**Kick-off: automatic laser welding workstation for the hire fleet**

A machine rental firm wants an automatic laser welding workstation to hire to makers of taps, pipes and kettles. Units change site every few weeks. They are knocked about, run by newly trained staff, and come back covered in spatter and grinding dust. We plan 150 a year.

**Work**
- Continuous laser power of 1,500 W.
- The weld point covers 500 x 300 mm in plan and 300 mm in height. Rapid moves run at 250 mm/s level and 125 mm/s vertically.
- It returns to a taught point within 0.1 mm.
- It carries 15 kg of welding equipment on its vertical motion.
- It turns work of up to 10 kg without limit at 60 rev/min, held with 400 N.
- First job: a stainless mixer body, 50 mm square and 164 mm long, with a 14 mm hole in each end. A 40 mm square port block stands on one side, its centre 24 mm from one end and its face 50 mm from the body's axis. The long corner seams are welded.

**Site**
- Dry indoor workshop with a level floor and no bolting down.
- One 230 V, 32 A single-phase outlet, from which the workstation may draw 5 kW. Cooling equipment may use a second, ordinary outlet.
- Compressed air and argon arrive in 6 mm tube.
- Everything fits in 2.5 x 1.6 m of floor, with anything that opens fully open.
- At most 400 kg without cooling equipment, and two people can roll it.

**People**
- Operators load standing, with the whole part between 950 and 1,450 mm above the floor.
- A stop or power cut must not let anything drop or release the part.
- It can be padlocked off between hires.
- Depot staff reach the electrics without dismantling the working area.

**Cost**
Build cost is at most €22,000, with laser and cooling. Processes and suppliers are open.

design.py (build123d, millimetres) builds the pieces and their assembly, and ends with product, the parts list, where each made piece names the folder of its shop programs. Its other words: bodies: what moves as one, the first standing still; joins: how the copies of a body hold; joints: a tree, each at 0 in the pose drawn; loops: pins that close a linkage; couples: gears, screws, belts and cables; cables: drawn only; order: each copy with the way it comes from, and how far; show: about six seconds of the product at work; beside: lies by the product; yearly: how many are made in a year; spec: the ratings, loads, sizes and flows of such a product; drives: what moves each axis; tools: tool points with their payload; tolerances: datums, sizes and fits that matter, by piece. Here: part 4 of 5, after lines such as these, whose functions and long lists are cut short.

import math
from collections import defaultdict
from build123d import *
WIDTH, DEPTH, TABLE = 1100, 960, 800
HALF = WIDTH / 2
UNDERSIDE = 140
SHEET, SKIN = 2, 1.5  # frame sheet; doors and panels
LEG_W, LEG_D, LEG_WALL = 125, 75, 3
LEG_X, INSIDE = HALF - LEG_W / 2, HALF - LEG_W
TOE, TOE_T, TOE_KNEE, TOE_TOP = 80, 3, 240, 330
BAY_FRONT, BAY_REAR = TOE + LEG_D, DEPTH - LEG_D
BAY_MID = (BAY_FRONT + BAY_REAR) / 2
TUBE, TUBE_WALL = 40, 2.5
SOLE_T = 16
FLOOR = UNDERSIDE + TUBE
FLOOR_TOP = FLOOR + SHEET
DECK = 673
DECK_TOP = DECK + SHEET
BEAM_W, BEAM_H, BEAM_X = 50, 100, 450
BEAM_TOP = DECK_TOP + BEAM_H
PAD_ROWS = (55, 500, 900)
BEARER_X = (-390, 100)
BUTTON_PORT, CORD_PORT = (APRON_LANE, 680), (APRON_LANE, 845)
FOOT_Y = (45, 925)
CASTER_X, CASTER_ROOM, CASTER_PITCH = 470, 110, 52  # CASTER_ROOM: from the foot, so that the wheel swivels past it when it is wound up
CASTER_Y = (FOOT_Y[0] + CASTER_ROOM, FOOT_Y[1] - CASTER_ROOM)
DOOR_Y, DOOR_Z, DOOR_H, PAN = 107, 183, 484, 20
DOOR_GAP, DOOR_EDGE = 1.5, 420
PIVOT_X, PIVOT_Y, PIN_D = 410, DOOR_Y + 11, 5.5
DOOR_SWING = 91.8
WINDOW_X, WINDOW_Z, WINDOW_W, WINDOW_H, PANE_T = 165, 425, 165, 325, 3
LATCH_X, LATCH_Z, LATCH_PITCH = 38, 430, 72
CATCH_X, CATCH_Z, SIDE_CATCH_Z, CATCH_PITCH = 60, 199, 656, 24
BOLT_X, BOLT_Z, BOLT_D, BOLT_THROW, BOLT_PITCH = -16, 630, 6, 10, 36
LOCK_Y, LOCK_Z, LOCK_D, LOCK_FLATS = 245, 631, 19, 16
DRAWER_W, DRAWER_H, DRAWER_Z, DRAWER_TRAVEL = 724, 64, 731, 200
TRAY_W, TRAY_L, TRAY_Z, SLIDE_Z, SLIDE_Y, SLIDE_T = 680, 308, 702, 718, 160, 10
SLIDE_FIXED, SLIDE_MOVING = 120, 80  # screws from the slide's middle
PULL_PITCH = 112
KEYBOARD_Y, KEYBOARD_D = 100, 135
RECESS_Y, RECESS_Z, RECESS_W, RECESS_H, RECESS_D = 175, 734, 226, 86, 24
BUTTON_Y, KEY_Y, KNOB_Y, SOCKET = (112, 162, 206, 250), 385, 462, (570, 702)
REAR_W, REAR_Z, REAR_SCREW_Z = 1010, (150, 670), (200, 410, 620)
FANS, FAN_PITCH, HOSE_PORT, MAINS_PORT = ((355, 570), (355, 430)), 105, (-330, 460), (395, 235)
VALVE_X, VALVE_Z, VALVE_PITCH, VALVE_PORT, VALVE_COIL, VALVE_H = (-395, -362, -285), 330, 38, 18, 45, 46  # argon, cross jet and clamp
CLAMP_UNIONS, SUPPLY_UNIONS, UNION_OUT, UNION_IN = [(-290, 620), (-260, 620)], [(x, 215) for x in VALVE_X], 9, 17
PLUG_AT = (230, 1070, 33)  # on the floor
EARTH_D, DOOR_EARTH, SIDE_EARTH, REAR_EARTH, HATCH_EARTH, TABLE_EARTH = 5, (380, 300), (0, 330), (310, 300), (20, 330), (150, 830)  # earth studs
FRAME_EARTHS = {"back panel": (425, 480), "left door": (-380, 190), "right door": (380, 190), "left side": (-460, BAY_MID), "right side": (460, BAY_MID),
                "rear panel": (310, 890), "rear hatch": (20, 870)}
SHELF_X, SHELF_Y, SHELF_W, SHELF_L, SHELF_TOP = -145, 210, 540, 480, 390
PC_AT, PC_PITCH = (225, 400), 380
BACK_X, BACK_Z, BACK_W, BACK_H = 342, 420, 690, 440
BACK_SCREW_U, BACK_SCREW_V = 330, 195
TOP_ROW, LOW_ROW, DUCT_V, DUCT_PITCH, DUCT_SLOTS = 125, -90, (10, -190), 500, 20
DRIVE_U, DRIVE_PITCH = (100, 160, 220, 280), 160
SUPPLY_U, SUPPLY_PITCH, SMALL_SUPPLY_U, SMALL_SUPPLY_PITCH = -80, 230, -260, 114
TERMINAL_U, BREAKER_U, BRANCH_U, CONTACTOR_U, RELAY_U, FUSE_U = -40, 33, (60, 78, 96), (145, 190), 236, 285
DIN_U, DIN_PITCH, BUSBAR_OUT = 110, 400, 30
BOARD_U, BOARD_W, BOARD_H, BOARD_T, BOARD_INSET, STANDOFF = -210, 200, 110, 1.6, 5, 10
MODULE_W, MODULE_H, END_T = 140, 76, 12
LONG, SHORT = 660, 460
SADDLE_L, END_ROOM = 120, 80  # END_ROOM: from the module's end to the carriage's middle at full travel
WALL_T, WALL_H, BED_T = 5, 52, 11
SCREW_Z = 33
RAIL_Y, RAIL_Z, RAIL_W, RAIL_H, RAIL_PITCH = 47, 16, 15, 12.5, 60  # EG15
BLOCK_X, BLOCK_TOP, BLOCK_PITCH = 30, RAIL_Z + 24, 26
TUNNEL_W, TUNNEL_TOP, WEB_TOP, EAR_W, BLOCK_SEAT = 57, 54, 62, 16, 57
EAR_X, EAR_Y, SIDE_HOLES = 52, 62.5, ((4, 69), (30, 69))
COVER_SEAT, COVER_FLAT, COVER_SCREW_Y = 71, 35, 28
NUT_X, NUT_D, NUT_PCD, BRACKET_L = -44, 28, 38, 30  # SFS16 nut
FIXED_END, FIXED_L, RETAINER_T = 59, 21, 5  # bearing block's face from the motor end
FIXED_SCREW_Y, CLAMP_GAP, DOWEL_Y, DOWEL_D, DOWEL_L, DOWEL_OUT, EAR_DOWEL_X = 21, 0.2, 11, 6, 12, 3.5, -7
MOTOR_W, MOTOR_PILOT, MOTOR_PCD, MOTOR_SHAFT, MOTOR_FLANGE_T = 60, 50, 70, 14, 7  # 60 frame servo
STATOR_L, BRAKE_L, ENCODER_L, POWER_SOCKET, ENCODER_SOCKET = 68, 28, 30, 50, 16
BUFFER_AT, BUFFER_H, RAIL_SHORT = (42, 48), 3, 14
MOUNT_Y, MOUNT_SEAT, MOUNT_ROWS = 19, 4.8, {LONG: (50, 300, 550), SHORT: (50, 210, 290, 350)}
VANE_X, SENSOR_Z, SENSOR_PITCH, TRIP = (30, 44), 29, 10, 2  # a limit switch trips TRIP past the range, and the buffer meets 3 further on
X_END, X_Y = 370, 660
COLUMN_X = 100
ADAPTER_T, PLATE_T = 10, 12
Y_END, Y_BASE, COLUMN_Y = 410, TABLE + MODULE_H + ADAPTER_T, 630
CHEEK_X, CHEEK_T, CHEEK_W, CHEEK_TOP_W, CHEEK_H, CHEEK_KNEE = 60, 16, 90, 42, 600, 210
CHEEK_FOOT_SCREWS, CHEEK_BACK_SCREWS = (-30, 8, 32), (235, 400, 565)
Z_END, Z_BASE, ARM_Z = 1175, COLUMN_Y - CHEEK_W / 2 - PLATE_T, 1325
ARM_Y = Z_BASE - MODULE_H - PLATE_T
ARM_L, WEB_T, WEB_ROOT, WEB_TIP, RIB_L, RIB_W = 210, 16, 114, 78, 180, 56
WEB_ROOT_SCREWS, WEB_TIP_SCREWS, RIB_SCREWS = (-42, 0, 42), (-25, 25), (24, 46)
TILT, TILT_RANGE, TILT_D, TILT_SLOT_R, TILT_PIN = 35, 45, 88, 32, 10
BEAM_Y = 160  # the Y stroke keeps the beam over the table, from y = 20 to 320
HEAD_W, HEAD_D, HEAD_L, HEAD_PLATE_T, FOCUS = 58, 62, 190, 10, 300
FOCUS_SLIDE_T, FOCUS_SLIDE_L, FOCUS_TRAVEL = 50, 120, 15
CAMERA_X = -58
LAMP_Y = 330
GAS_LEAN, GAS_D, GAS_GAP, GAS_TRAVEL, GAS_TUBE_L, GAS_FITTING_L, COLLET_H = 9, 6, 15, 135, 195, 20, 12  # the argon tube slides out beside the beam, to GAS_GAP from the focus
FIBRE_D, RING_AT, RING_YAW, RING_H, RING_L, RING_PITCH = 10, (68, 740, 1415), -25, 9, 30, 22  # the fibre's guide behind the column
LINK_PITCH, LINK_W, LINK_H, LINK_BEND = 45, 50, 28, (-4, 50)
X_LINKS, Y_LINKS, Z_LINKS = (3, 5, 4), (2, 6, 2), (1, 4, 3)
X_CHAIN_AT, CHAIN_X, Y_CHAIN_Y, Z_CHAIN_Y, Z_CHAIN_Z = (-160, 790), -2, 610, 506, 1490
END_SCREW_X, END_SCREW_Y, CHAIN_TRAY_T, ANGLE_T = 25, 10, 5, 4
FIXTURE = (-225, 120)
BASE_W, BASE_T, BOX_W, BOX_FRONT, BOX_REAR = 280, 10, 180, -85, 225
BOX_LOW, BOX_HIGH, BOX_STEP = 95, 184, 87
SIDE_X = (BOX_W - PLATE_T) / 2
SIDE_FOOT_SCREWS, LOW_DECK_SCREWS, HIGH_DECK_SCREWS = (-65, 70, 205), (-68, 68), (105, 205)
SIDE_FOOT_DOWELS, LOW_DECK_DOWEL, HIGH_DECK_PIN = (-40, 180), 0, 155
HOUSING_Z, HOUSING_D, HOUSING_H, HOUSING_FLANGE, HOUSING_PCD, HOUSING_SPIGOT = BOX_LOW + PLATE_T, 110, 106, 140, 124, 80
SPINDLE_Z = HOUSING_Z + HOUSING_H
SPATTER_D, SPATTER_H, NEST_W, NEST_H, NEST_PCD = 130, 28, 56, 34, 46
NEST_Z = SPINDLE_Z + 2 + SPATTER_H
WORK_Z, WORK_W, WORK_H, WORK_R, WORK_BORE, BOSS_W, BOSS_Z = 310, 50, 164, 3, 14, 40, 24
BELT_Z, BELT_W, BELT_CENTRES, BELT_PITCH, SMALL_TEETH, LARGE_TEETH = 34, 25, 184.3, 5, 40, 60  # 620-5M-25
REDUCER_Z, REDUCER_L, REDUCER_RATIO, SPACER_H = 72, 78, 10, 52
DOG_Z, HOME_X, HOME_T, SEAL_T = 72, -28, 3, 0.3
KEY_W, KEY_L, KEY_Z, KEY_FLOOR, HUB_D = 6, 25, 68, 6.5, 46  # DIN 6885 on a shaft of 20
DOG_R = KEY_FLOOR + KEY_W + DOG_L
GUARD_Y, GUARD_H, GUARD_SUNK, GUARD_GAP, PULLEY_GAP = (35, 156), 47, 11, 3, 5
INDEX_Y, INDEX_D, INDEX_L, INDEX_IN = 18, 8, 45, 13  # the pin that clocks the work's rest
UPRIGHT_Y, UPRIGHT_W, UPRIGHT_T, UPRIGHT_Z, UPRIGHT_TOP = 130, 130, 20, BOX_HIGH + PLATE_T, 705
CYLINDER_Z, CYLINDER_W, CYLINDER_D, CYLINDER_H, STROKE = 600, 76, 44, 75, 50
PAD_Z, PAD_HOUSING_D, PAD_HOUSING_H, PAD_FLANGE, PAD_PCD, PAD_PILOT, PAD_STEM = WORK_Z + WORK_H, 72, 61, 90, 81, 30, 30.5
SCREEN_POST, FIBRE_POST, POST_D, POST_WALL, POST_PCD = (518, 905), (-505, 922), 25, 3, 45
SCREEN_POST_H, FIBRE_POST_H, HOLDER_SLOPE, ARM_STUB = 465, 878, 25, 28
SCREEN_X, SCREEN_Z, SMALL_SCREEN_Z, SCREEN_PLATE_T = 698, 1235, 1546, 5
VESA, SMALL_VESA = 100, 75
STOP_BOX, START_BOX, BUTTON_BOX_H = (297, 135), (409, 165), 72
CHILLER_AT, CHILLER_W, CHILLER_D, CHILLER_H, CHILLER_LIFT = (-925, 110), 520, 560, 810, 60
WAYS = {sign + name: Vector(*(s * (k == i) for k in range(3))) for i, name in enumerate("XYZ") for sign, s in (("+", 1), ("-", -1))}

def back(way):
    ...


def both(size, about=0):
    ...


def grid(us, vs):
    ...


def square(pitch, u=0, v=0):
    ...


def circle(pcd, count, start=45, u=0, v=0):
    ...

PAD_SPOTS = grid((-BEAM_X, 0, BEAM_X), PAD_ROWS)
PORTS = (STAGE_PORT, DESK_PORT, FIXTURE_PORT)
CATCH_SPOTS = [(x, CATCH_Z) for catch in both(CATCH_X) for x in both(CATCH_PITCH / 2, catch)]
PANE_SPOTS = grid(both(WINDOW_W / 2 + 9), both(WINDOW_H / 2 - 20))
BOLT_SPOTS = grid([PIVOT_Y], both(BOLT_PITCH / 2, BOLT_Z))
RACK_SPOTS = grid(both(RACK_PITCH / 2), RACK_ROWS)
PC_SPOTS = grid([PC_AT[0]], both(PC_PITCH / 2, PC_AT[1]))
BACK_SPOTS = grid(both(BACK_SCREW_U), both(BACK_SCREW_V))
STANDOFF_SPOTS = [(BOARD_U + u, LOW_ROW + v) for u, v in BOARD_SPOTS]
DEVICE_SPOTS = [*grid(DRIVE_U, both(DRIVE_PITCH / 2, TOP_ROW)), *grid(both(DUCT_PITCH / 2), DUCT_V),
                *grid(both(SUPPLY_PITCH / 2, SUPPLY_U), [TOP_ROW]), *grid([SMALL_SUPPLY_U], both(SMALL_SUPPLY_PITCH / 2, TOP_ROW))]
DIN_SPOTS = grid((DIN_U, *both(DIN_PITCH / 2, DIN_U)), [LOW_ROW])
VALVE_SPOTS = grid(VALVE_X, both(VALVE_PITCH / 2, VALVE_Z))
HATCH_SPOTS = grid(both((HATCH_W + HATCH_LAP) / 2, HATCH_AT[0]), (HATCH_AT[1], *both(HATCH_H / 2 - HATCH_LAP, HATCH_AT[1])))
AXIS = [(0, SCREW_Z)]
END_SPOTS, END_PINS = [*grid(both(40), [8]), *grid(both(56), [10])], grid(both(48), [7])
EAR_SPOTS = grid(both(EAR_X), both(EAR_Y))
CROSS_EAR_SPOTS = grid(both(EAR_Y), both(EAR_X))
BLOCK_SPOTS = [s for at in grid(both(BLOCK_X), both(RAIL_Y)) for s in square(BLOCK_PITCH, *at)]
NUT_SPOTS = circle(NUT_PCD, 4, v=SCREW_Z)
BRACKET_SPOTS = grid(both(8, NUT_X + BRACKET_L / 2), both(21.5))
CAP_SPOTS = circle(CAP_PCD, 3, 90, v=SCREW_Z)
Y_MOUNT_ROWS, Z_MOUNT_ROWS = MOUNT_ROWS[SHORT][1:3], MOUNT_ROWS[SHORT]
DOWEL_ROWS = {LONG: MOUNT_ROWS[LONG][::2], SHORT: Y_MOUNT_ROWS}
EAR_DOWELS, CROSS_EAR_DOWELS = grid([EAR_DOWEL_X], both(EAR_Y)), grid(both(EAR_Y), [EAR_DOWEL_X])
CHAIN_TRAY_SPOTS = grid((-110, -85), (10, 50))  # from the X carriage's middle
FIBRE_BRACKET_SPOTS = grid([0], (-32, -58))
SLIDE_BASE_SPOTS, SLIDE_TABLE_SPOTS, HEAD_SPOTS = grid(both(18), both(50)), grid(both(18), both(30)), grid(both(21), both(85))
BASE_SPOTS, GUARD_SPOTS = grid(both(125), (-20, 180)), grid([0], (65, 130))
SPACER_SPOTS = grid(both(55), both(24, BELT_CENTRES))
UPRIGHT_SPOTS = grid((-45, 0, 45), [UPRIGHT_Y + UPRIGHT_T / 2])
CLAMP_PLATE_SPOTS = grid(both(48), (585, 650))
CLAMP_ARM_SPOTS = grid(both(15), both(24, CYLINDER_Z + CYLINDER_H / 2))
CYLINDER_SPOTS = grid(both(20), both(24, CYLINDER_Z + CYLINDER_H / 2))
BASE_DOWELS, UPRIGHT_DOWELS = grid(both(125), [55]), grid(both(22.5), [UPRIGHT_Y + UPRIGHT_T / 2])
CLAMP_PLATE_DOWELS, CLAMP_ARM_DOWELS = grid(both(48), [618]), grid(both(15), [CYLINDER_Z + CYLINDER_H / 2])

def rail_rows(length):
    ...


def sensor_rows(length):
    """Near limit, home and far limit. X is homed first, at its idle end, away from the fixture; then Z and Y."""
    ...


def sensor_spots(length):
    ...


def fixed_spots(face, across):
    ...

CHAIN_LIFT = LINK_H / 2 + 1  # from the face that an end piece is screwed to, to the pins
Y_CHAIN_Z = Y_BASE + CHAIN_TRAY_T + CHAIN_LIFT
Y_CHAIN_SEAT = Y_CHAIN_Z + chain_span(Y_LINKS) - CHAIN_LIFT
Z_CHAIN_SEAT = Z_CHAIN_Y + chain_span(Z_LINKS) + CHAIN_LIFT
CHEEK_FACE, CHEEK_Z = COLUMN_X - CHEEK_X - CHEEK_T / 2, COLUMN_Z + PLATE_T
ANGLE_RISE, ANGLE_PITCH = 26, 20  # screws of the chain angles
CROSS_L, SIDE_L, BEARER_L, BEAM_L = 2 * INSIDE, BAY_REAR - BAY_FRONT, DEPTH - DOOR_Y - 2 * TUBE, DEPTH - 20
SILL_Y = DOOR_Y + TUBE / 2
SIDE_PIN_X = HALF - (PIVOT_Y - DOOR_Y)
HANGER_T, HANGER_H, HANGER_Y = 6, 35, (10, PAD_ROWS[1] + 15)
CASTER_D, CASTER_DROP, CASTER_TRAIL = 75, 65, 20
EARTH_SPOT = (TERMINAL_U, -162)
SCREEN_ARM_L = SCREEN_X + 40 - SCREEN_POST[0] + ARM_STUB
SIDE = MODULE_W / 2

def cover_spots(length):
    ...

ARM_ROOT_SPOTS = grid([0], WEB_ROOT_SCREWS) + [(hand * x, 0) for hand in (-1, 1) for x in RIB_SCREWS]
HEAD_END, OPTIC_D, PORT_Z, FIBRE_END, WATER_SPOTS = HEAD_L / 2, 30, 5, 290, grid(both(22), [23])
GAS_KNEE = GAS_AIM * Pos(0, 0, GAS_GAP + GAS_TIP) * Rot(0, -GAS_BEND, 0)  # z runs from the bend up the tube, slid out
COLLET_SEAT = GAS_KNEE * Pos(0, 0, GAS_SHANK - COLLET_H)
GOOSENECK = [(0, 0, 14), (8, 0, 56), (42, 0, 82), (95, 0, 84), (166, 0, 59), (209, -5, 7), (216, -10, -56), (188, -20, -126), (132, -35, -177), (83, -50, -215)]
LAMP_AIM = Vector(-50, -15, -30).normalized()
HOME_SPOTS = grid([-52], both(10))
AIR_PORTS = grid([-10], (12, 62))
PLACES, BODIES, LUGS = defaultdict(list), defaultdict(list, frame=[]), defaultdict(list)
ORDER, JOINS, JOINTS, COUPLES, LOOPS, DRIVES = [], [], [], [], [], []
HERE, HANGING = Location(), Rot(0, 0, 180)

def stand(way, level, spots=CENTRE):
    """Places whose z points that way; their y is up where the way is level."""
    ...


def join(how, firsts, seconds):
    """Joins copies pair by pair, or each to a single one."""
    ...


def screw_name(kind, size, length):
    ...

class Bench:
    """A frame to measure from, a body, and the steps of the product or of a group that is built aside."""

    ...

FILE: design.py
def weld_frame(b):
    """MIG welds; the frame is powder-coated as one, with pads, pins and threads masked."""
    def pair(y):
        return [Pos(-LEG_X, y, UNDERSIDE + SOLE_T) * Rot(0, 180, 0), Pos(LEG_X, y, UNDERSIDE)]

    sill, rail = UNDERSIDE + TUBE / 2, BEAM_TOP - TUBE / 2
    door_sill = b.put("Door sill", "+Z", [Pos(-INSIDE, SILL_Y, sill)])
    bearers = b.put("Floor bearer", "+Z", [Pos(x, DOOR_Y + TUBE, sill) for x in BEARER_X])
    rear_sill = b.put("Cross tube", "+Y", [Pos(-INSIDE, DEPTH - TUBE / 2, sill)])
    front = b.put("Front leg", "+Z", [Pos(x, TOE + LEG_D / 2, UNDERSIDE + SOLE_T) for x in both(LEG_X)])
    rear = b.put("Rear leg", "+Z", [Pos(x, DEPTH - LEG_D / 2, UNDERSIDE + SOLE_T) for x in both(LEG_X)])
    sides = b.put("Side sill", "-Z", [Pos(TUBE / 2 - HALF, BAY_REAR, sill) * Rot(0, 0, 180), Pos(HALF - TUBE / 2, BAY_FRONT, sill)])
    soles, heels = b.put("Front sole", "-Z", pair(0)), b.put("Rear sole", "-Z", pair(BAY_REAR))
    noses = b.put("Toe nose", "-Y", [Pos(x, 0, UNDERSIDE) for x in both(LEG_X)], 100)
    cheeks = b.put("Toe cheek", "-Y", [Pos(x + side, 0, UNDERSIDE) for side in both((LEG_W - TOE_T) / 2) for x in both(LEG_X)], 100)
    door_pins = b.on("Sill pin", "+Z", FLOOR, grid(both(PIVOT_X), [PIVOT_Y]))
    side_pins = b.on("Sill pin", "+Z", FLOOR, [(x, y) for y in both(LOCK_Y, BAY_MID) for x in both(SIDE_PIN_X)])
    bottom, rack = b.at(Pos(0, 0, FLOOR)).aside("floor"), b.at(Pos(SHELF_X, SHELF_Y, SHELF_TOP)).aside("shelf")
    floor, shelf = bottom.put("Floor sheet", "+Z"), rack.put("Laser shelf", "+Z")
    join("press", bottom.on("Sheet nut", "-Z", 0, PC_SPOTS), floor)
    for spot in FRAME_EARTHS.values():
        bottom.at(Pos(*spot)).earth_stud(floor)
    join("press", rack.on("Rack nut", "+Y", SHEET, RACK_SPOTS), shelf)
    b.step(["@floor"], "+Z", 520)
    b.step(["@shelf"], "+Z")
    posts = b.put("Panel post", "+Z", [Pos(BACK_X - SHEET - HANGER_T / 2, y, FLOOR_TOP) for y in both(BACK_SCREW_U, BAY_MID)])
    deck = b.put("Deck sheet", "+Z", [Pos(0, 0, DECK)])
    keepers = b.put("Lock keeper", "-Z", [Pos(x, y, DECK) * Rot(0, 0, 180 * (x < 0)) for x, y in grid(both(HALF - PAN), (BAY_MID, *both(LOCK_Y, BAY_MID)))])
    pivots = b.on("Tapped pad", "+Z", DECK_TOP, grid(both(PIVOT_X), [PIVOT_Y]))
    beams = b.put("Table beam", "+Z", [Pos(x, (DEPTH - BEAM_L) / 2, DECK_TOP + BEAM_H / 2) for x in both(BEAM_X)])
    rails = b.put("Cross tube", "+Z", [Pos(-INSIDE, y, rail) for y in PAD_ROWS])
    hangers = b.put("Slide hanger", "-Y", [Pos(x, 0, BEAM_TOP - TUBE - HANGER_H / 2) for x in both((TRAY_W + HANGER_T) / 2 + SLIDE_T)], 540)
    pads = b.on("Table pad", "+Z", BEAM_TOP, PAD_SPOTS)
    skirt = b.aside("apron")
    apron = skirt.put("Apron", "+Z", [Pos(0, 0, DECK)])
    recess = skirt.put("Button recess", "-X", [Pos(HALF - SHEET - RECESS_D, RECESS_Y, RECESS_Z) * Rot(0, 0, -90)])
    b.step(["@apron"], "+Z", 140)
    rear_apron = b.put("Rear apron", "+Y", [Pos(0, DEPTH, DECK)])
    for firsts, seconds in ((bearers + front + door_pins, door_sill), (bearers + rear, rear_sill), (sides + soles + cheeks, front), (sides + heels, rear), (side_pins + heels, sides),
                            (noses, soles), (cheeks, noses), (bearers + sides + shelf + posts, floor), (front + rear + posts + keepers + pivots + beams + apron + rear_apron, deck),
                            (rails + pads[:3], beams[:1]), (rails + pads[6:], beams[1:]), (pads[3:6], rails), (hangers, rails[:1]), (hangers, rails[1:2]), (recess + rear_apron, apron)):
        join("weld", firsts, seconds)


def fit_feet(b):
    for x, y, turn in ((-CASTER_X, CASTER_Y[0], 180), (CASTER_X, CASTER_Y[0], 0), (-CASTER_X, CASTER_Y[1], 90), (CASTER_X, CASTER_Y[1], 90)):
        caster = b.at(Pos(x, y, UNDERSIDE) * Rot(0, 0, turn))
        b.step(caster.lay("Caster fork") + caster.lay("Caster wheel", stand("+Y", 0, [(CASTER_TRAIL, -CASTER_DROP)])), "-Z")
        caster.screws("Cap", 6, 14, "+Z", -3, square(CASTER_PITCH))
    feet = grid(both(LEG_X), FOOT_Y)
    for k, foot in enumerate(stand("+Z", 0, feet), 1):
        aside = b.at(foot).aside(f"foot {k}")
        aside.step(aside.lay("Levelling foot") + aside.lay("Levelling stem"), "+Z")
        aside.on("Foot nut", "+Z", UNDERSIDE - 8, travel=60)
        b.step([f"@foot {k}"], "-Z")


def side_place(hand):
    return Pos(hand * HALF, BAY_MID, 0) * Rot(0, 0, hand * 90)


def fit_catches(b):
    b.put("Door catch", "-Y", [Pos(x, DOOR_Y + PAN, CATCH_Z) for x in both(CATCH_X)])
    b.screws("Button", 4, 10, "-Y", DOOR_Y + PAN + SHEET, CATCH_SPOTS)
    for hand in (-1, 1):
        side = b.at(side_place(hand))
        side.put("Panel catch", "-Y", [Pos(0, PAN, SIDE_CATCH_Z)])
        screws = side.lay(screw_name("Button", 4, 10), stand("+Y", PAN + TOE_T, grid(both(CATCH_PITCH / 2), [SIDE_CATCH_Z])))
        side.lead_in(screws, (-hand * 130, 0, 0), (0, DEPTH, 0))


BACK_PANEL = Bench(stand("+X", BACK_X, [(BAY_MID, BACK_Z)])[0])


def fit_electrics(b):
    for (name, spot), turn in zip(FRAME_EARTHS.items(), (90, 180, 180, 180, 180, 0, 90)):
        b.at(Pos(*spot, FLOOR) * Rot(0, 0, turn)).earth_lug(name, SHEET)
    source = b.at(Pos(SHELF_X, SHELF_Y, SHELF_TOP))
    b.step(source.lay("Laser source") + source.lay("Laser engine"), "-Y", 720)
    source.screws("Button", 5, 8, "+Y", -3, RACK_SPOTS)
    b.put("Computer", "+Y", [Pos(*PC_AT, FLOOR_TOP)], 780)
    b.screws("Button", 4, 6, "-Z", FLOOR_TOP + SHEET, PC_SPOTS)
    bay = BACK_PANEL.aside("electrical bay")
    panel = bay.put("Back panel", "+Z")
    join("press", bay.on("Standoff", "+Z", -SHEET, STANDOFF_SPOTS), panel)
    join("press", bay.on("Sheet nut", "-Z", -SHEET, DEVICE_SPOTS + DIN_SPOTS), panel)
    bay.at(Pos(*EARTH_SPOT, -SHEET)).earth_stud(panel).earth_lug("back panel", SHEET)
    bay.on("Interface board", "+Z", STANDOFF - SHEET, [(BOARD_U, LOW_ROW)])
    bay.screws("Button", 3, 6, "-Z", STANDOFF - SHEET + BOARD_T, STANDOFF_SPOTS)
    rail = bay.on("DIN rail", "+Z", 0, [(DIN_U, LOW_ROW)])
    bay.screws("Button", 4, 6, "-Z", 1, DIN_SPOTS)
    breakers = zip(("Circuit breaker", "Laser breaker", "Control breaker", "Drive breaker"), (BREAKER_U, *BRANCH_U))
    for piece, u in (("Terminal row", TERMINAL_U), *breakers, *grid(["Contactor"], CONTACTOR_U), ("Safety relay", RELAY_U), ("Fuse row", FUSE_U)):
        join("clamp", bay.put(piece, "+X", [Pos(u, LOW_ROW)], DIN_PITCH + 60), rail)
    join("clamp", bay.put("Busbar", "-Y", [Pos(0, LOW_ROW)]), ["Circuit breaker-1"])
    for piece, spots in (("Wiring duct", grid([0], DUCT_V)), ("Servo drive", grid(DRIVE_U, [TOP_ROW])), ("Power supply", [(SUPPLY_U, TOP_ROW)]), ("Camera supply", [(SMALL_SUPPLY_U, TOP_ROW)])):
        bay.on(piece, "+Z", 0, spots)
    bay.screws("Button", 4, 6, "-Z", SHEET, DEVICE_SPOTS)
    b.step(["@electrical bay"], "+X", 240)
    BACK_PANEL.screws("Button", 5, 8, "-Z", 0, BACK_SPOTS)
    heads = ("Stop button", "Green button", "Red button", "Green button")
    controls = [(head, "Contact block", HALF - RECESS_D, (y, RECESS_Z)) for head, y in zip(heads, BUTTON_Y)]
    controls += [("Key switch", "Contact block", HALF, (KEY_Y, RECESS_Z)), ("Selector knob", "Main switch", HALF, (KNOB_Y, RECESS_Z)), ("USB socket", "Socket nut", HALF, SOCKET)]
    for head, behind, face, spot in controls:
        b.on(head, "+X", face, [spot])
        b.on(behind, "-X", face - SHEET, [spot], 14)


def hang_door(b, name, hand, after):
    """Builds a door aside and sets it on its sill pin; the pivot screw holds it from above."""
    leaf = b.at(Pos(0, DOOR_Y, 0), name).aside(name)
    skin = leaf.put(name.capitalize(), "+Y", [Pos(0, 0, DOOR_Z)])
    window = leaf.at(Pos(hand * WINDOW_X, 0, WINDOW_Z))
    join("press", window.put("Pane stud", "-Y", stand("+Y", 0, PANE_SPOTS)), skin)
    leaf.at(stand("+Y", 0, [(hand * DOOR_EARTH[0], DOOR_EARTH[1])])[0] * HANGING).earth_stud(skin).earth_lug(name, SKIN)
    window.put("Door window", "+Y", [Pos(0, SKIN, 0)])
    window.on("Pane nut", "+Y", SKIN + PANE_T, PANE_SPOTS)
    b.lead_in([f"@{name}"], (0, 0, 5), (0, -160, 0))
    b.on("Pivot screw", "+Z", DOOR_Z + DOOR_H - 4, [(hand * PIVOT_X, PIVOT_Y)])
    b.joint(name, "hinge", name, (hand * PIVOT_X, PIVOT_Y, DOOR_Z), "+Z" if hand > 0 else "-Z", range=[0, DOOR_SWING], after=after)
    return leaf


def fit_doors(b):
    hang_door(b, "left door", -1, {"latch": 90, "bolt": BOLT_THROW})
    leaf, place = b.at(body="left door"), [Pos(BOLT_X, PIVOT_Y, BOLT_Z)]
    bolt = leaf.lay("Door bolt case", place) + b.at(body="bolt").lay("Door bolt", place)
    b.lead_in(bolt, (0, 0, -30), (0, 30, 0), (80, 0, 0), (0, -200, 0))
    leaf.screws("Button", 3, 6, "-X", -DOOR_GAP, BOLT_SPOTS)
    leaf.joint("bolt", "slide", "bolt", (BOLT_X, PIVOT_Y, BOLT_Z), "-Z", range=[0, BOLT_THROW], holds_by=bolt)
    latch = hang_door(b, "right door", 1, {"latch": 90}).at(Pos(LATCH_X, 0, LATCH_Z))
    parts = latch.step(latch.lay("Door latch") + latch.at(body="latch").lay("Door latch cam", [Pos(0, 0, -18)]), "-Y")
    latch.screws("Button", 3, 6, "-Y", SKIN, grid([0], both(LATCH_PITCH / 2)))
    latch.joint("latch", "hinge", "latch", (0, 0, -18), "+Y", range=[0, 90], holds_by=parts)
    cam = b.at(latch.place * stand("-Y", PAN + 0.1, [(0, -18)])[0] * Rot(0, 0, 90), "latch")
    for names in (cam.lay("Latch tongue"), cam.lay(screw_name("Button", 4, 8), stand("-Z", -2))):
        b.lead_in(names, (0, 30, 0), (0, 0, 170), (0, DEPTH, 0))


def fit_drawer(b):
    drawer = b.at(body="drawer")
    for turn, x in zip((180, 0), both(TRAY_W / 2)):
        slide = Pos(x, SLIDE_Y, SLIDE_Z) * Rot(0, turn, 0)
        b.at(slide).step(b.lay("Drawer slide outer", [slide]) + drawer.lay("Drawer slide inner", [slide]), "-X")
        b.at(slide).screws("Button", 4, 8, "+X", SLIDE_T - SKIN, grid(both(SLIDE_FIXED), [0]))
    aside = drawer.aside("drawer")
    tray = aside.put("Drawer tray", "+Z", [Pos(0, SHEET, TRAY_Z)])
    join("weld", aside.put("Drawer front", "-Y", [Pos(0, 0, DRAWER_Z)]), tray)
    join("weld", aside.on("Keyboard stop", "+Z", TRAY_Z + SHEET, [(0, KEYBOARD_Y + KEYBOARD_D / 2)]), tray)
    aside.put("Drawer pull", "-Y", [Pos(0, 0, DRAWER_Z)])
    aside.screws("Button", 3, 8, "-Y", SHEET, grid(both(PULL_PITCH / 2), [DRAWER_Z]))
    join("rests", aside.on("Keyboard", "+Z", TRAY_Z + SHEET, [(0, KEYBOARD_Y)]), tray)
    b.step(["@drawer"], "-Y", TRAY_L + 20)
    for way, x in zip(("-X", "+X"), both(TRAY_W / 2 - SHEET)):
        drawer.screws("Button", 4, 8, way, x, grid(both(SLIDE_MOVING, SLIDE_Y), [SLIDE_Z]))
    b.joint("drawer", "slide", "drawer", (0, SLIDE_Y, SLIDE_Z), "-Y", range=[0, DRAWER_TRAVEL])


def fit_table(b):
    deck = ["Deck sheet-1"]
    join("press", b.on("Grommet", "+Z", DECK, [*PORTS, BUTTON_PORT, CORD_PORT]), deck)  # a grommet is squeezed in, and its groove holds it
    table = b.on("Table plate", "+Z", TABLE)
    b.screws("Cap", 8, 16, "-Z", TABLE - 8.2, PAD_SPOTS)
    for piece, port in zip(("Stage bush", "Desk bush", "Fixture bush"), PORTS):
        join("press", b.on(piece, "+Z", TABLE, [port]), table)
    b.put("Earth lug", "+Z", [Pos(*TABLE_EARTH, TABLE) * Rot(0, 0, -90)])
    b.screws("Button", EARTH_D, 12, "-Z", TABLE + 1, [TABLE_EARTH])


def fit_servo(b, shaft, braked=False):
    """Screws a servo onto its flange, and gives its case and its rotor."""
    case, rotor, encoder = ("Brake motor", "Brake rotor", "Brake motor encoder") if braked else ("Servo motor", "Servo rotor", "Servo encoder")
    motor = b.lay(case) + b.at(body=shaft).lay(rotor)
    b.step(motor + b.lay(encoder, [Pos(0, 0, -STATOR_L - BRAKE_L * braked)]) + (b.lay("Holding brake") if braked else []), "-Z")
    b.screws("Cap", 5, 16, "+Z", -MOTOR_FLANGE_T, circle(MOTOR_PCD, 4))
    return motor


def fit_module(b, axis, length, at, rows, lead, socket):
    """Builds a linear module in place, with its carriage 'at' from the idle end; socket turns the motor."""
    size, face, braked = "Long" if length == LONG else "Short", length - FIXED_END, axis == "z"
    carriage, shaft = f"{axis} carriage", f"{axis} screw"
    moving = b.at(Pos(at, 0, 0), carriage)
    base = b.put(f"{size} base", "+Z")
    join("press", b.on("Dowel", "+Z", -DOWEL_OUT, grid(DOWEL_ROWS[length], [0])), base)
    b.screws("Cap", 6, 14, "-Z", MOUNT_SEAT, grid(rows, both(MOUNT_Y)))
    b.dowels(base, "+Z", BED_T, fixed_spots(face, DOWEL_Y))
    blocks = []
    for y in both(RAIL_Y):
        blocks += b.step(b.lay(f"{size} rail", [Pos(0, y, RAIL_Z)]) + moving.lay("Guide block", [Pos(x, y, RAIL_Z) for x in both(BLOCK_X)]), "+Z")[1:]
    for covered in (False, True):
        b.screws("Cap", 4, 16, "-Z", RAIL_Z + RAIL_H - 5.3, grid([x for x in rail_rows(length) if (abs(x - at) < SIDE) == covered], both(RAIL_Y)))
    b.steps[-1]["aside"] = {name: [MODULE_W * v for v in b.way("+X")] for name in blocks}

    fixed = b.aside(shaft)
    turning, nut = fixed.at(body=shaft), fixed.at(Pos(at, 0, 0), carriage)
    screw = turning.lay(f"{axis.upper()} ball screw", stand("+X", 0, AXIS))
    runner = nut.lay(f"Ball nut 16{lead:02d}", stand("+X", NUT_X, AXIS))
    fixed.step(screw + runner, "+Z")
    nut.put("Nut bracket", "+X", travel=length)
    nut.screws("Cap", 5, 20, "+X", NUT_X - 10, NUT_SPOTS)
    fixed.put("Bearing block", "+X", [Pos(face, 0, 0)])
    for x in (face - 16, face - 8):
        inner = turning.lay("Fixed bearing inner", stand("+X", x, AXIS))
        fixed.step(inner + fixed.lay("Fixed bearing outer", stand("+X", x, AXIS)), "+X")
        join("press", inner, screw)
    turning.on("Screw locknut", "+X", face, AXIS)
    fixed.on("Bearing retainer", "+X", face, AXIS)
    fixed.screws("Cap", 4, 12, "-X", face + RETAINER_T, NUT_SPOTS)
    coupling = turning.on("Coupling", "+X", face + 10, AXIS)
    inner, outer = turning.lay("Floating bearing inner", stand("-X", -1, AXIS)), fixed.lay("Floating bearing outer", stand("-X", -1, AXIS))
    fixed.step(inner + outer, "-X")
    join("press", inner, screw)
    b.step([f"@{shaft}"], "+Z")
    b.screws("Cap", 5, 45, "-Z", TUNNEL_TOP - 7.5, fixed_spots(face, FIXED_SCREW_Y))

    aside = moving.aside(f"{axis} saddle")
    aside.dowels(aside.put("Saddle", "+Z"), "+Z", MODULE_H, EAR_DOWELS)
    b.step([f"@{axis} saddle"], "+Z")
    moving.screws("Cap", 4, 22, "-Z", BLOCK_SEAT, BLOCK_SPOTS)
    moving.screws("Cap", 5, 16, "-Z", WEB_TOP, BRACKET_SPOTS)

    idle = b.at(stand("-X", END_T)[0]).aside(f"{axis} idle end")
    plate = idle.put("Lower plate" if braked else "Idle plate", "+Z")
    idle.on("Bearing cap", "+Z", END_T, AXIS)
    idle.screws("Button", 4, 20, "+Z", 0, CAP_SPOTS)
    idle.on("Buffer", "-Z", 0, [BUFFER_AT])
    b.step([f"@{axis} idle end"], "-X", 30)
    b.screws("Cap", 4, 16, "+X", 4.5, END_SPOTS)
    b.set_pins(plate, "-X", 0, END_PINS)  # each end plate is first centred on the ball screw, with the nut run up to it
    driven = b.at(stand("+X", length - END_T)[0])
    plate = driven.put("Motor plate", "+Z")
    driven.screws("Cap", 4, 16, "-Z", END_T - 4.5, END_SPOTS)
    driven.set_pins(plate, "+Z", END_T, END_PINS)
    driven.on("Buffer", "-Z", 0, [BUFFER_AT], 12)
    motor = fit_servo(b.at(stand("-X", length, AXIS)[0] * Rot(0, 0, socket)), shaft, braked)
    join("clamp", coupling * 2, screw + motor[1:])

    b.put("Limit sensor", "-Y", [Pos(x, -SIDE, SENSOR_Z) for x in sensor_rows(length)])
    b.screws("Cap", 3, 14, "+Y", -SIDE - 10, sensor_spots(length))
    moving.put("Sensor vane", "-Y", [Pos(0, -SIDE, 0)])
    moving.screws("Button", 4, 8, "+Y", -SIDE - SKIN, SIDE_HOLES)
    b.put(f"{size} cover", "+Z")
    b.screws("Button", 4, 8, "-Z", COVER_SEAT + 2, cover_spots(length))

    sense = -1 if axis == "x" else 1  # X counts to the right, toward its idle end
    force = 2 * math.pi * 1.27 / (lead / 1000) * 0.9
    b.joint(axis, "slide", carriage, (at, 0, RAIL_Z), "+X" if sense > 0 else "-X", range=sorted(sense * (end - at) for end in (END_ROOM, length - END_ROOM)))
    b.joint(shaft, "hinge", shaft, (face - 8, 0, SCREW_Z), "+X")
    COUPLES.append({"follows": shaft, "drive": axis, "ratio": -sense * 360 / lead, "between": screw + runner, "unit": True})
    DRIVES.append({"joint": axis, "by": motor, "rated": round(force, -2), "peak": 2.5 * round(force, -2), "speed": 25 * lead, "brake": braked})


X_MODULE = Bench(Pos(X_END, X_Y, TABLE) * Rot(0, 0, 180))
Y_MODULE = Bench(Pos(COLUMN_X, Y_END, Y_BASE) * Rot(0, 0, 90), "x carriage")
Z_MODULE = Bench(Location(Plane((COLUMN_X, Z_BASE, Z_END), WAYS["+Z"], WAYS["-Y"])), "y carriage")
WELD_HEAD = Bench(Pos(COLUMN_X, BEAM_Y, ARM_Z) * Rot(0, TILT, 0), "head")
GAS_TUBE = WELD_HEAD.at(GAS_KNEE * Pos(0, 0, GAS_TRAVEL), "gas tube")
FIBRE_RING = Bench(Pos(*RING_AT) * Rot(0, 0, RING_YAW), "y carriage")


def fit_stage(b):
    fit_module(X_MODULE, "x", LONG, X_END - COLUMN_X, MOUNT_ROWS[LONG], 10, 90)
    cross = b.at(Pos(COLUMN_X, X_Y, Y_BASE), "x carriage")
    cross.on("Stage adapter", "+Z", -ADAPTER_T)
    cross.screws("Cap", 6, 16, "-Z", -6.2, EAR_SPOTS)
    cross.put("Chain tray", "+Z")
    cross.screws("Button", 4, 14, "-Z", CHAIN_TRAY_T, CHAIN_TRAY_SPOTS)
    fit_module(Y_MODULE, "y", SHORT, COLUMN_Y - Y_END, Y_MOUNT_ROWS, 10, -90)

    column = b.at(Pos(COLUMN_X, COLUMN_Y, CHEEK_Z), "y carriage")
    aside = column.aside("column")
    aside.on("Column foot", "+Z", -PLATE_T)
    aside.on("Column cheek", "+Z", 0, grid(both(CHEEK_X), [0]))
    aside.screws("Cap", 6, 16, "+Z", 7 - PLATE_T, grid(both(CHEEK_X), CHEEK_FOOT_SCREWS))
    b.step(["@column"], "+Z")
    column.screws("Cap", 6, 16, "-Z", -7, CROSS_EAR_SPOTS)
    column.put("Column spine", "-Y", [Pos(0, Z_BASE - COLUMN_Y, Z_END - CHEEK_Z)])
    column.screws("Cap", 6, 16, "+Y", Z_BASE - COLUMN_Y + 7, grid(both(CHEEK_X), CHEEK_BACK_SCREWS))
    fit_module(Z_MODULE, "z", SHORT, ARM_Z - Z_END, Z_MOUNT_ROWS, 5, 0)
    bracket = b.at(Pos(*RING_AT), column.body)
    bracket.put("Fibre bracket", "+Y")
    bracket.screws("Button", 4, 14, "-Y", Z_BASE + PLATE_T + ANGLE_T - RING_AT[1], FIBRE_BRACKET_SPOTS)
    for half in (HERE, Rot(180, 0, 0)):
        FIBRE_RING.put("Fibre guide", "+Z", [half])
    FIBRE_RING.screws("Cap", 4, 22, "-Z", RING_H, grid([0], both(RING_PITCH / 2)))


def fit_head(b):
    root, tip = b.at(Pos(COLUMN_X, ARM_Y, ARM_Z), "z carriage"), -ARM_L - PLATE_T
    arm = root.aside("arm")
    arm.put("Arm plate", "-Y")
    arm.put("Arm web", "-Y")
    arm.put("Arm rib", "+Z", [HERE, Rot(0, 180, 0)], 90)
    arm.screws("Cap", 6, 16, "-Y", PLATE_T - 7, ARM_ROOT_SPOTS)
    disc = arm.put("Tilt plate", "-Y", [Pos(0, tip, 0)])
    arm.screws("Cap", 6, 16, "+Y", tip + 7, grid([0], WEB_TIP_SCREWS))
    join("press", arm.on("Tilt pin", "-Y", -ARM_L), disc)
    b.step(["@arm"], "-Y")
    root.screws("Cap", 6, 16, "+Y", 7, CROSS_EAR_SPOTS)

    head = WELD_HEAD.aside("head")
    swivel, table = head.at(body="swivel"), HEAD_D / 2 + HEAD_PLATE_T
    slide = head.step(swivel.lay("Focus slide base", [Pos(0, table, 0)]) + head.lay("Focus slide table", [Pos(0, table, 0)]), "+Y")
    swivel.put("Swivel plate", "+Y", [Pos(0, table + FOCUS_SLIDE_T, 0)])
    swivel.screws("Cap", 5, 16, "-Y", table + FOCUS_SLIDE_T + PLATE_T - 6, SLIDE_BASE_SPOTS)
    head.put("Head plate", "-Y", [Pos(0, HEAD_D / 2, 0)])
    head.screws("Cap", 5, 16, "+Y", HEAD_D / 2 + 5.2, SLIDE_TABLE_SPOTS)
    parts = [name for piece in ("Head body", "Head cover", "Head knob", "Collimator", "Fibre plug", "Head nozzle", "Camera port") for name in head.lay(piece)]
    parts += head.lay("Lens", stand("+Z", HEAD_END + 2) + stand("-Z", 202 - FOCUS)) + head.lay("Protective window", stand("-Z", -120))
    head.step(parts + head.lay("Mirror", [Pos(x, 0, PORT_Z) for x in (0, CAMERA_X)]), "-Y")
    head.screws("Cap", 5, 20, "-Y", table, HEAD_SPOTS)
    collet = head.at(COLLET_SEAT)
    gas = collet.step(collet.lay("Gas collet") + GAS_TUBE.lay("Gas pipe"), "+Z", 70)
    head.on("Camera lens", "+Z", 42, [(CAMERA_X, 0)])
    head.step([name for piece in ("Camera front", "Camera", "Camera back") for name in head.lay(piece, [Pos(CAMERA_X, 0, 106)])], "+Z")
    b.step(["@head"], "-Y")
    lock, clamps = WELD_HEAD.at(Pos(0, ARM_Y - ARM_L - BEAM_Y, 0), "swivel"), grid(both(TILT_SLOT_R), [0])
    lock.on("Washer", "+Y", 0, clamps, 10)
    lock.screws("Cap", 6, 22, "-Y", 1.6, clamps)
    root.joint("tilt", "hinge", "swivel", (0, tip, 0), "+Y", range=[-TILT_RANGE - TILT, TILT_RANGE - TILT], holds_by=["Swivel plate-1", *disc])
    swivel.joint("focus", "slide", "head", (0, table + 20, 0), "+Z", range=both(FOCUS_TRAVEL), holds_by=slide)
    collet.joint("gas tube", "slide", GAS_TUBE.body, (0, 0, 0), "-Z", range=[0, GAS_TRAVEL], holds_by=gas)
    lamp = root.at(Pos(0, LAMP_Y - ARM_Y, WEB_TIP / 2))
    aimed = [Location(Plane(GOOSENECK[-1], z_dir=LAMP_AIM))]
    lamp.step(lamp.lay("Lamp foot") + lamp.lay("Gooseneck") + lamp.lay("Lamp", aimed) + lamp.lay("Lamp bezel", aimed), "+Z", 14)


class Chain:
    """A cable chain from its fixed pin: a run along x, a half turn toward z, and the run back."""

    def __init__(self, axis, links, fixed, at, heading, inward):
        self.axis, self.links = axis, links
        self.bench = Bench(Location(Plane(at, WAYS[heading], WAYS[inward])), fixed)
        self.sense = 1 if heading[0] == "+" else -1
        self.places, place = [], HERE
        for bend in self.bends(0):
            self.places.append(place * Rot(0, -bend, 0))
            place = self.places[-1] * Pos(LINK_PITCH, 0, 0)
        self.end = place * Rot(180, 0, 0)
        self.bodies = [f"{axis} link {k + 1}" for k in range(sum(links))]

    def bends(self, travel):
        """The angle at each pin; the bend rolls on by half of the axis' travel."""
        run, bent, _ = self.links
        middle = run + bent / 2 + self.sense * travel / (2 * LINK_PITCH)
        return [180 / bent * min(1, max(0, (bent + 1) / 2 - abs(k - middle))) for k in range(sum(self.links))]

    def fit(self):
        b, carriage = self.bench, self.bench.at(self.end, f"{self.axis} carriage")
        for bench, piece, x in ((b, "Chain start", -END_SCREW_X), (carriage, "Chain end", END_SCREW_X)):
            bench.put(piece, "+Z", travel=30)
            bench.screws("Button", 4, 8, "-Z", -11, grid([x], both(END_SCREW_Y)))
        for before, body, place, bend in zip([b.body, *self.bodies], self.bodies, self.places, self.bends(0)):
            b.steps.append({"put": b.at(place, body).lay("Chain link"), "in_place": "opened"})  # a link's cheeks spring over the next one's pins
            b.at(place, before).joint(body, "hinge", body, (0, 0, 0), "-Y", range=[(0 if before == b.body else LINK_BEND[0]) - bend, LINK_BEND[1] - bend], limp=True)
        LOOPS.append({"between": [self.bodies[-1], carriage.body], "at": list(carriage.point(0, 0, 0)), "axis": b.way("+Y")})

    def pose(self, travel, free):
        """The pins' values at that travel; two are left free to close the loop."""
        return {body: round(now - drawn, 2) for k, (body, now, drawn) in enumerate(zip(self.bodies, self.bends(travel), self.bends(0))) if k not in free}

    def lane(self, across, inward):
        """A cable's way through the chain."""
        b, middle = self.bench, LINK_PITCH / 2
        marks = [b.at(Pos(-END_SCREW_X - 8, across, inward)), *[b.at(place * Pos(middle, across, inward), body) for place, body in zip(self.places, self.bodies)],
                 b.at(self.end * Pos(END_SCREW_X + 8, -across, -inward), f"{self.axis} carriage")]
        return [[m.body, m.point(0, 0, 0), m.way("+X")] for m in marks]


X_CHAIN = Chain("x", X_LINKS, "frame", (*X_CHAIN_AT, TABLE + CHAIN_LIFT), "-X", "+Z")
Y_CHAIN = Chain("y", Y_LINKS, "x carriage", (CHAIN_X, Y_CHAIN_Y, Y_CHAIN_Z), "-Y", "+Z")
Z_CHAIN = Chain("z", Z_LINKS, "y carriage", (CHAIN_X, Z_CHAIN_SEAT - CHAIN_LIFT, Z_CHAIN_Z), "+Z", "-Y")


def fit_chains(b):
    for place in (Pos(CHEEK_FACE, Y_CHAIN_Y + END_SCREW_X, Y_CHAIN_SEAT), Pos(CHEEK_FACE, Z_CHAIN_SEAT, Z_CHAIN_Z - END_SCREW_X) * Rot(90, 0, 0)):
        angle = b.at(place, "y carriage")
        angle.put("Chain angle", "-X")
        angle.screws("Button", 4, 10, "+X", -ANGLE_T, grid(both(ANGLE_PITCH / 2), [ANGLE_RISE]))
    driver = Z_MODULE.at(Pos(ARM_Z - Z_END, SIDE, 0), "z carriage")
    driver.put("Chain driver", "+Y")
    driver.screws("Button", 4, 10, "-Y", ANGLE_T, SIDE_HOLES)
    for chain in (X_CHAIN, Y_CHAIN, Z_CHAIN):
        chain.fit()


ROTARY = Bench(Pos(*FIXTURE, TABLE))

def fit_fixture(b):
    box = b.aside("fixture box")
    base = box.put("Fixture base", "+Z")
    box.dowels(base, "-Z", 0, BASE_DOWELS)
    for x in both(SIDE_X):
        box.dowels(base, "+Z", BASE_T, grid([x], SIDE_FOOT_DOWELS))
        box.dowels(box.on("Fixture side", "+Z", 0, [(x, 0)]), "+Z", BOX_LOW, [(x, LOW_DECK_DOWEL)])
    box.screws("Cap", 5, 16, "+Z", 5.2, grid(both(SIDE_X), SIDE_FOOT_SCREWS))
    box.put("Nip guard", "+Z")
    box.screws("Cap", 5, 45, "-Z", BASE_T + GUARD_H - GUARD_SUNK, GUARD_SPOTS)
    b.step(["@fixture box"], "+Z")
    b.on("Washer", "+Z", BASE_T, BASE_SPOTS)
    b.screws("Cap", 6, 20, "-Z", BASE_T + 1.6, BASE_SPOTS)

    drive = b.at(Pos(0, BELT_CENTRES, REDUCER_Z)).aside("rotary drive")
    slow, fast = drive.at(body="reducer"), drive.at(body="rotary motor")
    gears = fast.lay("Reducer input") + slow.lay("Reducer output")
    drive.step(drive.lay("Reducer") + gears, "+Z")
    drive.put("Reducer plate", "-Z", [Pos(0, 0, BASE_T + SPACER_H - REDUCER_Z)])
    drive.screws("Cap", 5, 16, "+Z", BASE_T + SPACER_H - REDUCER_Z + 5.2, circle(MOTOR_PCD, 4))
    small = slow.put("Motor pulley", "-Z", [Pos(0, 0, BELT_Z - REDUCER_Z)])
    slow.on("Pulley set screw", "-X", -MOTOR_SHAFT / 2 - 12, [(0, BELT_Z + 14 - REDUCER_Z)])
    motor = fit_servo(drive.at(stand("-Z", REDUCER_L)[0]), fast.body)
    join("clamp", gears[:1], motor[1:])
    drive.steps.append({"put": b.lay("Belt", [Pos(0, 0, BELT_Z)]), "in_place": "wound"})  # the closed belt is hung round the free pulley, and goes down over the guard with it
    b.on("Reducer spacer", "+Z", BASE_T, SPACER_SPOTS)
    b.step(["@rotary drive"], "+Z", 170)

    stock = b.aside("headstock")
    spindle = stock.at(body="spindle")
    stock.on("Spindle deck", "+Z", BOX_LOW)
    stock.put("Home bracket", "-Z", [Pos(0, 0, BOX_LOW)])
    stock.screws("Button", 4, 10, "+Z", BOX_LOW - HOME_T, HOME_SPOTS)
    housing = stock.on("Spindle housing", "+Z", HOUSING_Z)
    stock.screws("Cap", 6, 20, "-Z", HOUSING_Z + 10, circle(HOUSING_PCD, 4))
    for way, level in (("-Z", SPINDLE_Z), ("+Z", HOUSING_Z - 5)):
        cup = stock.lay("Spindle bearing cup", stand(way, level))
        stock.step(cup + spindle.lay("Spindle bearing cone", stand(way, level)), back(way))
        join("press", cup, housing)
        spindle.put("Grease ring", back(way), stand(way, level))
    spindle.on("Spindle", "+Z", SPINDLE_Z, travel=200)
    spindle.put("Spindle locknut", "-Z", [Pos(0, 0, HOUSING_Z - 14 - SEAL_T)], 90)
    spindle.put("Spindle key", "-Y", [Pos(0, 0, KEY_Z)])
    large = spindle.put("Spindle pulley", "-Z", [Pos(0, 0, BELT_Z)], 70)
    spindle.on("Hub set screw", "-Y", -DOG_R, [(0, DOG_Z)])
    stock.on("Home sensor", "-X", HOME_X - HOME_T, [(0, DOG_Z)])
    b.step(["@headstock"], "+Z", 170)  # its pulley has no flange, and drops into the slack belt; the drive is then drawn back in its slots
    b.screws("Cap", 5, 16, "-Z", HOUSING_Z - 6, grid(both(SIDE_X), LOW_DECK_SCREWS))
    b.on("Washer", "+Z", REDUCER_Z, SPACER_SPOTS)
    b.screws("Cap", 6, 70, "-Z", REDUCER_Z + 1.6, SPACER_SPOTS)
    spindle = b.at(body="spindle")
    spindle.on("Spatter cap", "+Z", SPINDLE_Z + 2)
    nest = spindle.on("Nest", "+Z", NEST_Z)
    join("press", spindle.on("Nest pin", "+Z", NEST_Z + NEST_H, travel=60) + spindle.on("Index pin", "+Z", NEST_Z + NEST_H - INDEX_IN, [(0, INDEX_Y)]), nest)
    spindle.screws("Cap", 6, 60, "-Z", NEST_Z + NEST_H, circle(NEST_PCD, 4))
    rest = spindle.on("Work rest", "+Z", WORK_Z)
    join("press", ["Nest pin-1"], rest)

    mast = b.aside("upright")
    deck = mast.on("Upright deck", "+Z", BOX_HIGH)
    mast.dowels(deck, "+Z", UPRIGHT_Z, UPRIGHT_DOWELS)
    mast.dowels(mast.put("Upright", "+Z"), "-Y", UPRIGHT_Y, CLAMP_PLATE_DOWELS)
    mast.screws("Cap", 8, 25, "+Z", BOX_HIGH, UPRIGHT_SPOTS)
    b.step(["@upright"], "+Z", 90)
    b.screws("Cap", 5, 16, "-Z", UPRIGHT_Z - 6, grid(both(SIDE_X), HIGH_DECK_SCREWS))

    top = b.aside("top clamp")
    ram = top.at(body="clamp")
    arm = top.put("Clamp arm", "-Y")
    top.dowels(arm, "+Y", UPRIGHT_Y - PLATE_T, CLAMP_ARM_DOWELS)
    top.dowels(arm, "-Y", CYLINDER_D / 2, CLAMP_ARM_DOWELS)
    top.put("Clamp plate", "+Y")
    top.screws("Cap", 6, 16, "-Y", UPRIGHT_Y - 7, CLAMP_ARM_SPOTS)
    cylinder = top.lay("Clamp cylinder", [Pos(0, 0, CYLINDER_Z)]) + ram.lay("Clamp piston", [Pos(0, 0, CYLINDER_Z)])
    top.step(cylinder + top.at(Pos(0, 0, CYLINDER_Z)).lay("Air fitting", stand("+X", CYLINDER_W / 2, AIR_PORTS)), "-Y")
    top.screws("Cap", 4, 55, "+Y", -CYLINDER_D / 2, CYLINDER_SPOTS)
    centre = ram.aside("live centre")
    pad, pad_housing = centre.at(body="pad"), centre.put("Pad housing", "-Z", [Pos(0, 0, PAD_Z + 8)])
    for z in (PAD_Z + 16, PAD_Z + 8):
        inner, outer = pad.lay("Pad bearing inner", [Pos(0, 0, z)]), centre.lay("Pad bearing outer", [Pos(0, 0, z)])
        centre.step(inner + outer, "-Z")
        join("press", inner + outer, ["Clamp pad-1", *pad_housing])
    pad.put("Clamp pad", "-Z", [Pos(0, 0, PAD_Z)])
    pad.on("Keeper washer", "+Z", PAD_Z + PAD_STEM, travel=60)
    pad.on(screw_name("Cap", 6, 10), "+Z", PAD_Z + PAD_STEM + 1.6, travel=60)
    top.step(["@live centre"], "-Z")
    ram.screws("Cap", 4, 16, "+Z", PAD_Z + PAD_HOUSING_H - 2, circle(PAD_PCD, 4))
    b.step(["@top clamp"], "-Y", 150)
    b.screws("Cap", 6, 25, "+Y", UPRIGHT_Y - PLATE_T, CLAMP_PLATE_SPOTS)
    b.set_pins(deck, "+Z", UPRIGHT_Z, grid(both(SIDE_X), [HIGH_DECK_PIN]))  # after the live centre has been dialled in on the spindle, under the clamp's pressure
    work = spindle.lay("Workpiece", [Pos(0, 0, WORK_Z)])
    b.lead_in(work, (0, 0, 20), (0, -150, 0))
    b.steps[-1]["aside"] = {name: [0, 0, STROKE] for name in BODIES[ram.body] + BODIES[pad.body]}
    join("rests", work, rest)

    b.joint("rotary", "hinge", "spindle", (0, 0, SPINDLE_Z), "+Z")
    b.joint("reducer", "hinge", "reducer", (0, BELT_CENTRES, REDUCER_Z), "+Z")
    b.joint("rotary motor", "hinge", "rotary motor", (0, BELT_CENTRES, REDUCER_Z + REDUCER_L), "+Z")
    b.joint("clamp", "slide", "clamp", (0, 0, CYLINDER_Z), "+Z", range=[0, STROKE])
    ram.joint("pad", "hinge", "pad", (0, 0, PAD_Z + 16), "+Z")
    COUPLES.append({"follows": "reducer", "drive": "rotary", "between": small + large, "belt": "Belt-1"})
    COUPLES.append({"follows": "rotary motor", "drive": "reducer", "ratio": REDUCER_RATIO, "between": gears, "unit": True})
    DRIVES.append({"joint": "rotary", "by": motor, "rated": 17, "peak": 25, "speed": 360})  # the drive limits the peak
    DRIVES.append({"joint": "clamp", "by": cylinder, "rated": 400, "peak": 400, "speed": 100})  # it shuts at about 5.6 bar, set by force gauge, and lifts at 1 bar with 70 N, which a finger under the cylinder bears


SCREEN_BACK = SCREEN_POST[1] - TUBE / 2 - SCREEN_PLATE_T
FIBRE_HOLDER = Bench(Pos(*FIBRE_POST, TABLE + FIBRE_POST_H) * Rot(0, -HOLDER_SLOPE, 0))


def fit_posts(b):
    screens, fibre = b.aside("screen post"), b.aside("fibre post")
    for bench, piece, spot in ((screens, "Screen post", SCREEN_POST), (fibre, "Fibre post", FIBRE_POST)):
        join("weld", bench.on("Post flange", "+Z", TABLE, [spot]), bench.on(piece, "+Z", TABLE, [spot]))
    arm = screens.put("Screen arm", "+Z", [Pos(SCREEN_POST[0] - ARM_STUB, SCREEN_POST[1], SCREEN_Z)])
    join("weld", ["Screen post-1"] + screens.put("Screen plate", "-Y", [Pos(SCREEN_X, SCREEN_BACK, SCREEN_Z)]), arm)
    join("press", screens.on("Post plug", "+Z", TABLE + SCREEN_POST_H, [SCREEN_POST]), ["Screen post-1"])
    for way, x in (("-X", 0), ("+X", SCREEN_ARM_L)):
        join("press", screens.on("Arm plug", way, SCREEN_POST[0] - ARM_STUB + x, [(SCREEN_POST[1], SCREEN_Z)]), arm)
    join("weld", fibre.put("Fibre holder", "+Z", [FIBRE_HOLDER.place]), ["Fibre post-1"])
    for group, spot in (("@screen post", SCREEN_POST), ("@fibre post", FIBRE_POST)):
        b.step([group], "+Z")
        for hole in circle(POST_PCD, 4, 45, *spot):
            b.screws("Cap", 5, 16, "-Z", TABLE + 6, [hole])
    for piece, z, vesa in (("Screen", SCREEN_Z, VESA), ("Small screen", SMALL_SCREEN_Z, SMALL_VESA)):
        mount = b.at(Pos(SCREEN_X, SCREEN_BACK, z))
        mount.step(mount.lay(piece) + mount.lay(f"{piece} face"), "-Y")
        mount.screws("Button", 4, 14, "-Y", SCREEN_PLATE_T, square(vesa))
    for kind, spot in (("Stop", STOP_BOX), ("Start", START_BOX)):
        box = b.at(Pos(*spot, TABLE + BUTTON_BOX_H / 2))
        join("rests", box.step(box.lay(f"{kind} box") + box.lay(f"{kind} box lid"), "+Z")[:1], ["Table plate-1"])
        box.on(f"{kind} button", "+Z", BUTTON_BOX_H / 2)


def close_cabinet(b):
    rear = b.aside("rear panel")
    panel = rear.put("Rear panel", "+Y", [Pos(0, DEPTH, 0)])
    join("press", rear.on("Sheet nut", "-Y", DEPTH, HATCH_SPOTS), panel)
    rear.on("Fan", "-Y", DEPTH, FANS)
    rear.screws("Button", 4, 10, "-Y", DEPTH + SHEET, [spot for fan in FANS for spot in square(FAN_PITCH, *fan)])
    join("press", rear.on("Grommet", "+Y", DEPTH, [HOSE_PORT]), panel)
    rear.on("Mains gland", "+Y", DEPTH + SHEET, [MAINS_PORT])
    rear.on("Gland nut", "-Y", DEPTH, [MAINS_PORT])
    rear.on("Hose union", "+Y", DEPTH + SHEET, CLAMP_UNIONS + SUPPLY_UNIONS)
    rear.on("Union nut", "-Y", DEPTH, CLAMP_UNIONS + SUPPLY_UNIONS)
    rear.on("Gas valve", "-Y", DEPTH, grid(VALVE_X[:2], [VALVE_Z]))
    rear.on("Air valve", "-Y", DEPTH, [(VALVE_X[2], VALVE_Z)])
    rear.screws("Button", 4, 10, "-Y", DEPTH + SHEET, VALVE_SPOTS)
    rear.at(stand("-Y", DEPTH + SHEET, [REAR_EARTH])[0] * HANGING).earth_stud(panel).earth_lug("rear panel", SHEET)
    join("crimp", b.on("Rivet nut", "+Y", DEPTH, [(x, z) for z in REAR_SCREW_Z for x in both(LEG_X)]), ["Rear leg-1", "Rear leg-2"])
    locks = grid(both(LOCK_Y), [LOCK_Z])
    for hand, name in ((-1, "left side"), (1, "right side")):
        side = b.at(side_place(hand))
        aside = side.aside(name)
        skin = aside.put("Side panel", "+Y", [Pos(0, 0, DOOR_Z)])
        aside.at(stand("+Y", 0, [SIDE_EARTH])[0] * HANGING).earth_stud(skin).earth_lug(name, SKIN)
        side.lead_in([f"@{name}"], (0, 0, 5), (hand * 60, 0, 0))
        side.on("Panel lock", "-Y", 0, locks)
        from_rear = [(-hand * 30, 0, 0), (0, 0, 10), (-hand * 110, 0, 0), (0, DEPTH, 0)]
        side.lead_in(side.lay("Panel lock nut", stand("+Y", SKIN, locks)), *from_rear)
        side.lead_in(side.lay("Panel lock cam", stand("-Y", PAN + TOE_T, locks)), (-hand * 120, 0, 0), from_rear[-1])
        side.lead_in(side.lay(screw_name("Button", 4, 8), stand("+Y", PAN + TOE_T + 2, locks)), *from_rear)
    b.step(["@rear panel"], "+Y")
    b.screws("Button", 5, 12, "-Y", DEPTH + SHEET, grid(both(LEG_X), REAR_SCREW_Z))
    hatch, outside = b.aside("rear hatch"), DEPTH + 2 * SHEET
    cover = hatch.put("Rear hatch", "+Y", [Pos(0, DEPTH + SHEET, 0)])
    hatch.at(stand("-Y", outside, [HATCH_EARTH])[0] * HANGING).earth_stud(cover).earth_lug("rear hatch", SHEET)
    b.step(["@rear hatch"], "+Y")
    b.screws("Button", 4, 8, "-Y", outside, HATCH_SPOTS)


COOLER = Bench(Pos(*CHILLER_AT, CHILLER_LIFT))


def set_chiller(b):
    parts = [name for piece in ("case", "fascia", "bezel", "display", "compressor", "condenser", "tank") for name in b.lay(f"Chiller {piece}")]
    parts += b.lay("Chiller latch", [Pos(x, 0, 565) for x in both(176, -8)])
    return b.step(parts + b.lay("Chiller caster", stand("+Z", 0, grid(both(222), (65, CHILLER_D - 65)))), "-X")


SHOP = Bench()
weld_frame(SHOP)
fit_feet(SHOP)
fit_catches(SHOP)
fit_electrics(SHOP)
fit_doors(SHOP)
fit_drawer(SHOP)
fit_table(SHOP)
fit_stage(SHOP)
fit_chains(SHOP)
fit_head(SHOP)
fit_fixture(ROTARY)
fit_posts(SHOP)
close_cabinet(SHOP)
SHOP.on("Mains plug", "-X", PLUG_AT[0], [PLUG_AT[1:]])
BESIDE = set_chiller(COOLER)



CABLES = []
LEAD, BLUE, CLEAR_HOSE, YELLOW, EARTH = "black rubber", "blue plastic", "#d8dade plastic", "#e0b810 plastic", "#6a9a28 plastic"
LOFT_Z = DECK - 18  # cables cross the cabinet above the back panel


def laid(body, d, *corners):
    """A way along straight runs, rounded at each corner."""
    marks = [Vector(c) for c in corners]
    runs = [b - a for a, b in zip(marks, marks[1:])]
    way = [[body, marks[0], runs[0].normalized()]]
    for k, (mark, before, after) in enumerate(zip(marks[1:], runs, runs[1:])):
        room = min(before.length * (0.48 if k else 0.95), after.length * (0.48 if k < len(runs) - 2 else 0.95))
        cut = min(room, max(4 * d * math.tan(math.radians(before.get_angle(after)) / 2), 3 * d))
        way += [[body, mark - before.normalized() * cut, before.normalized()], [body, mark + after.normalized() * cut, after.normalized()]]
    return way + [[body, marks[-1], runs[-1].normalized()]]


def draped(body, *points):
    """A way that hangs in a smooth curve through the points."""
    marks = [Vector(p) for p in points]
    runs = [(b - a).normalized() for a, b in zip(marks, marks[1:])]
    return [[body, mark, (before + after).normalized()] for mark, before, after in zip(marks, [runs[0], *runs], [*runs, runs[-1]])]


def cable(d, finish, *ways):
    marks = [mark for way in ways for mark in way]
    marks = [m for m, before in zip(marks, [None, *marks]) if not before or (m[1] - before[1]).length > 0.01]
    CABLES.append({"d": d, "finish": finish, "through": [[body, [round(v, 2) for v in at], [round(v, 4) for v in heading]] for body, at, heading in marks]})


def bay(u, v, out):
    return BACK_PANEL.point(u, v, out)


def from_front(u, v, out, reach=172):
    """From a socket on a device's front, up to the top of the bay."""
    turn = bay(u, v, reach)
    return [bay(u, v, out), turn, Vector(turn.X, turn.Y, LOFT_Z)]


def board_plug(u, v):
    return (BOARD_U + u, LOW_ROW + v, STANDOFF - SHEET + BOARD_T + 8)


def from_board(u, v):
    return from_front(*board_plug(u, v), 70)


def from_valve(x, v, top=LOFT_Z, reach=30):
    """From a valve's port, up the inside of the rear panel."""
    y = DEPTH - VALVE_H - reach
    return [(x, DEPTH - VALVE_H, VALVE_Z + v), (x, y, VALVE_Z + v), (x, y, top)]


def under(port, lead):
    """Where a lead turns up toward its hole in a port's bush, and its diameter."""
    return Vector(port[0] + lead[0], port[1] + lead[1], LOFT_Z), lead[2]
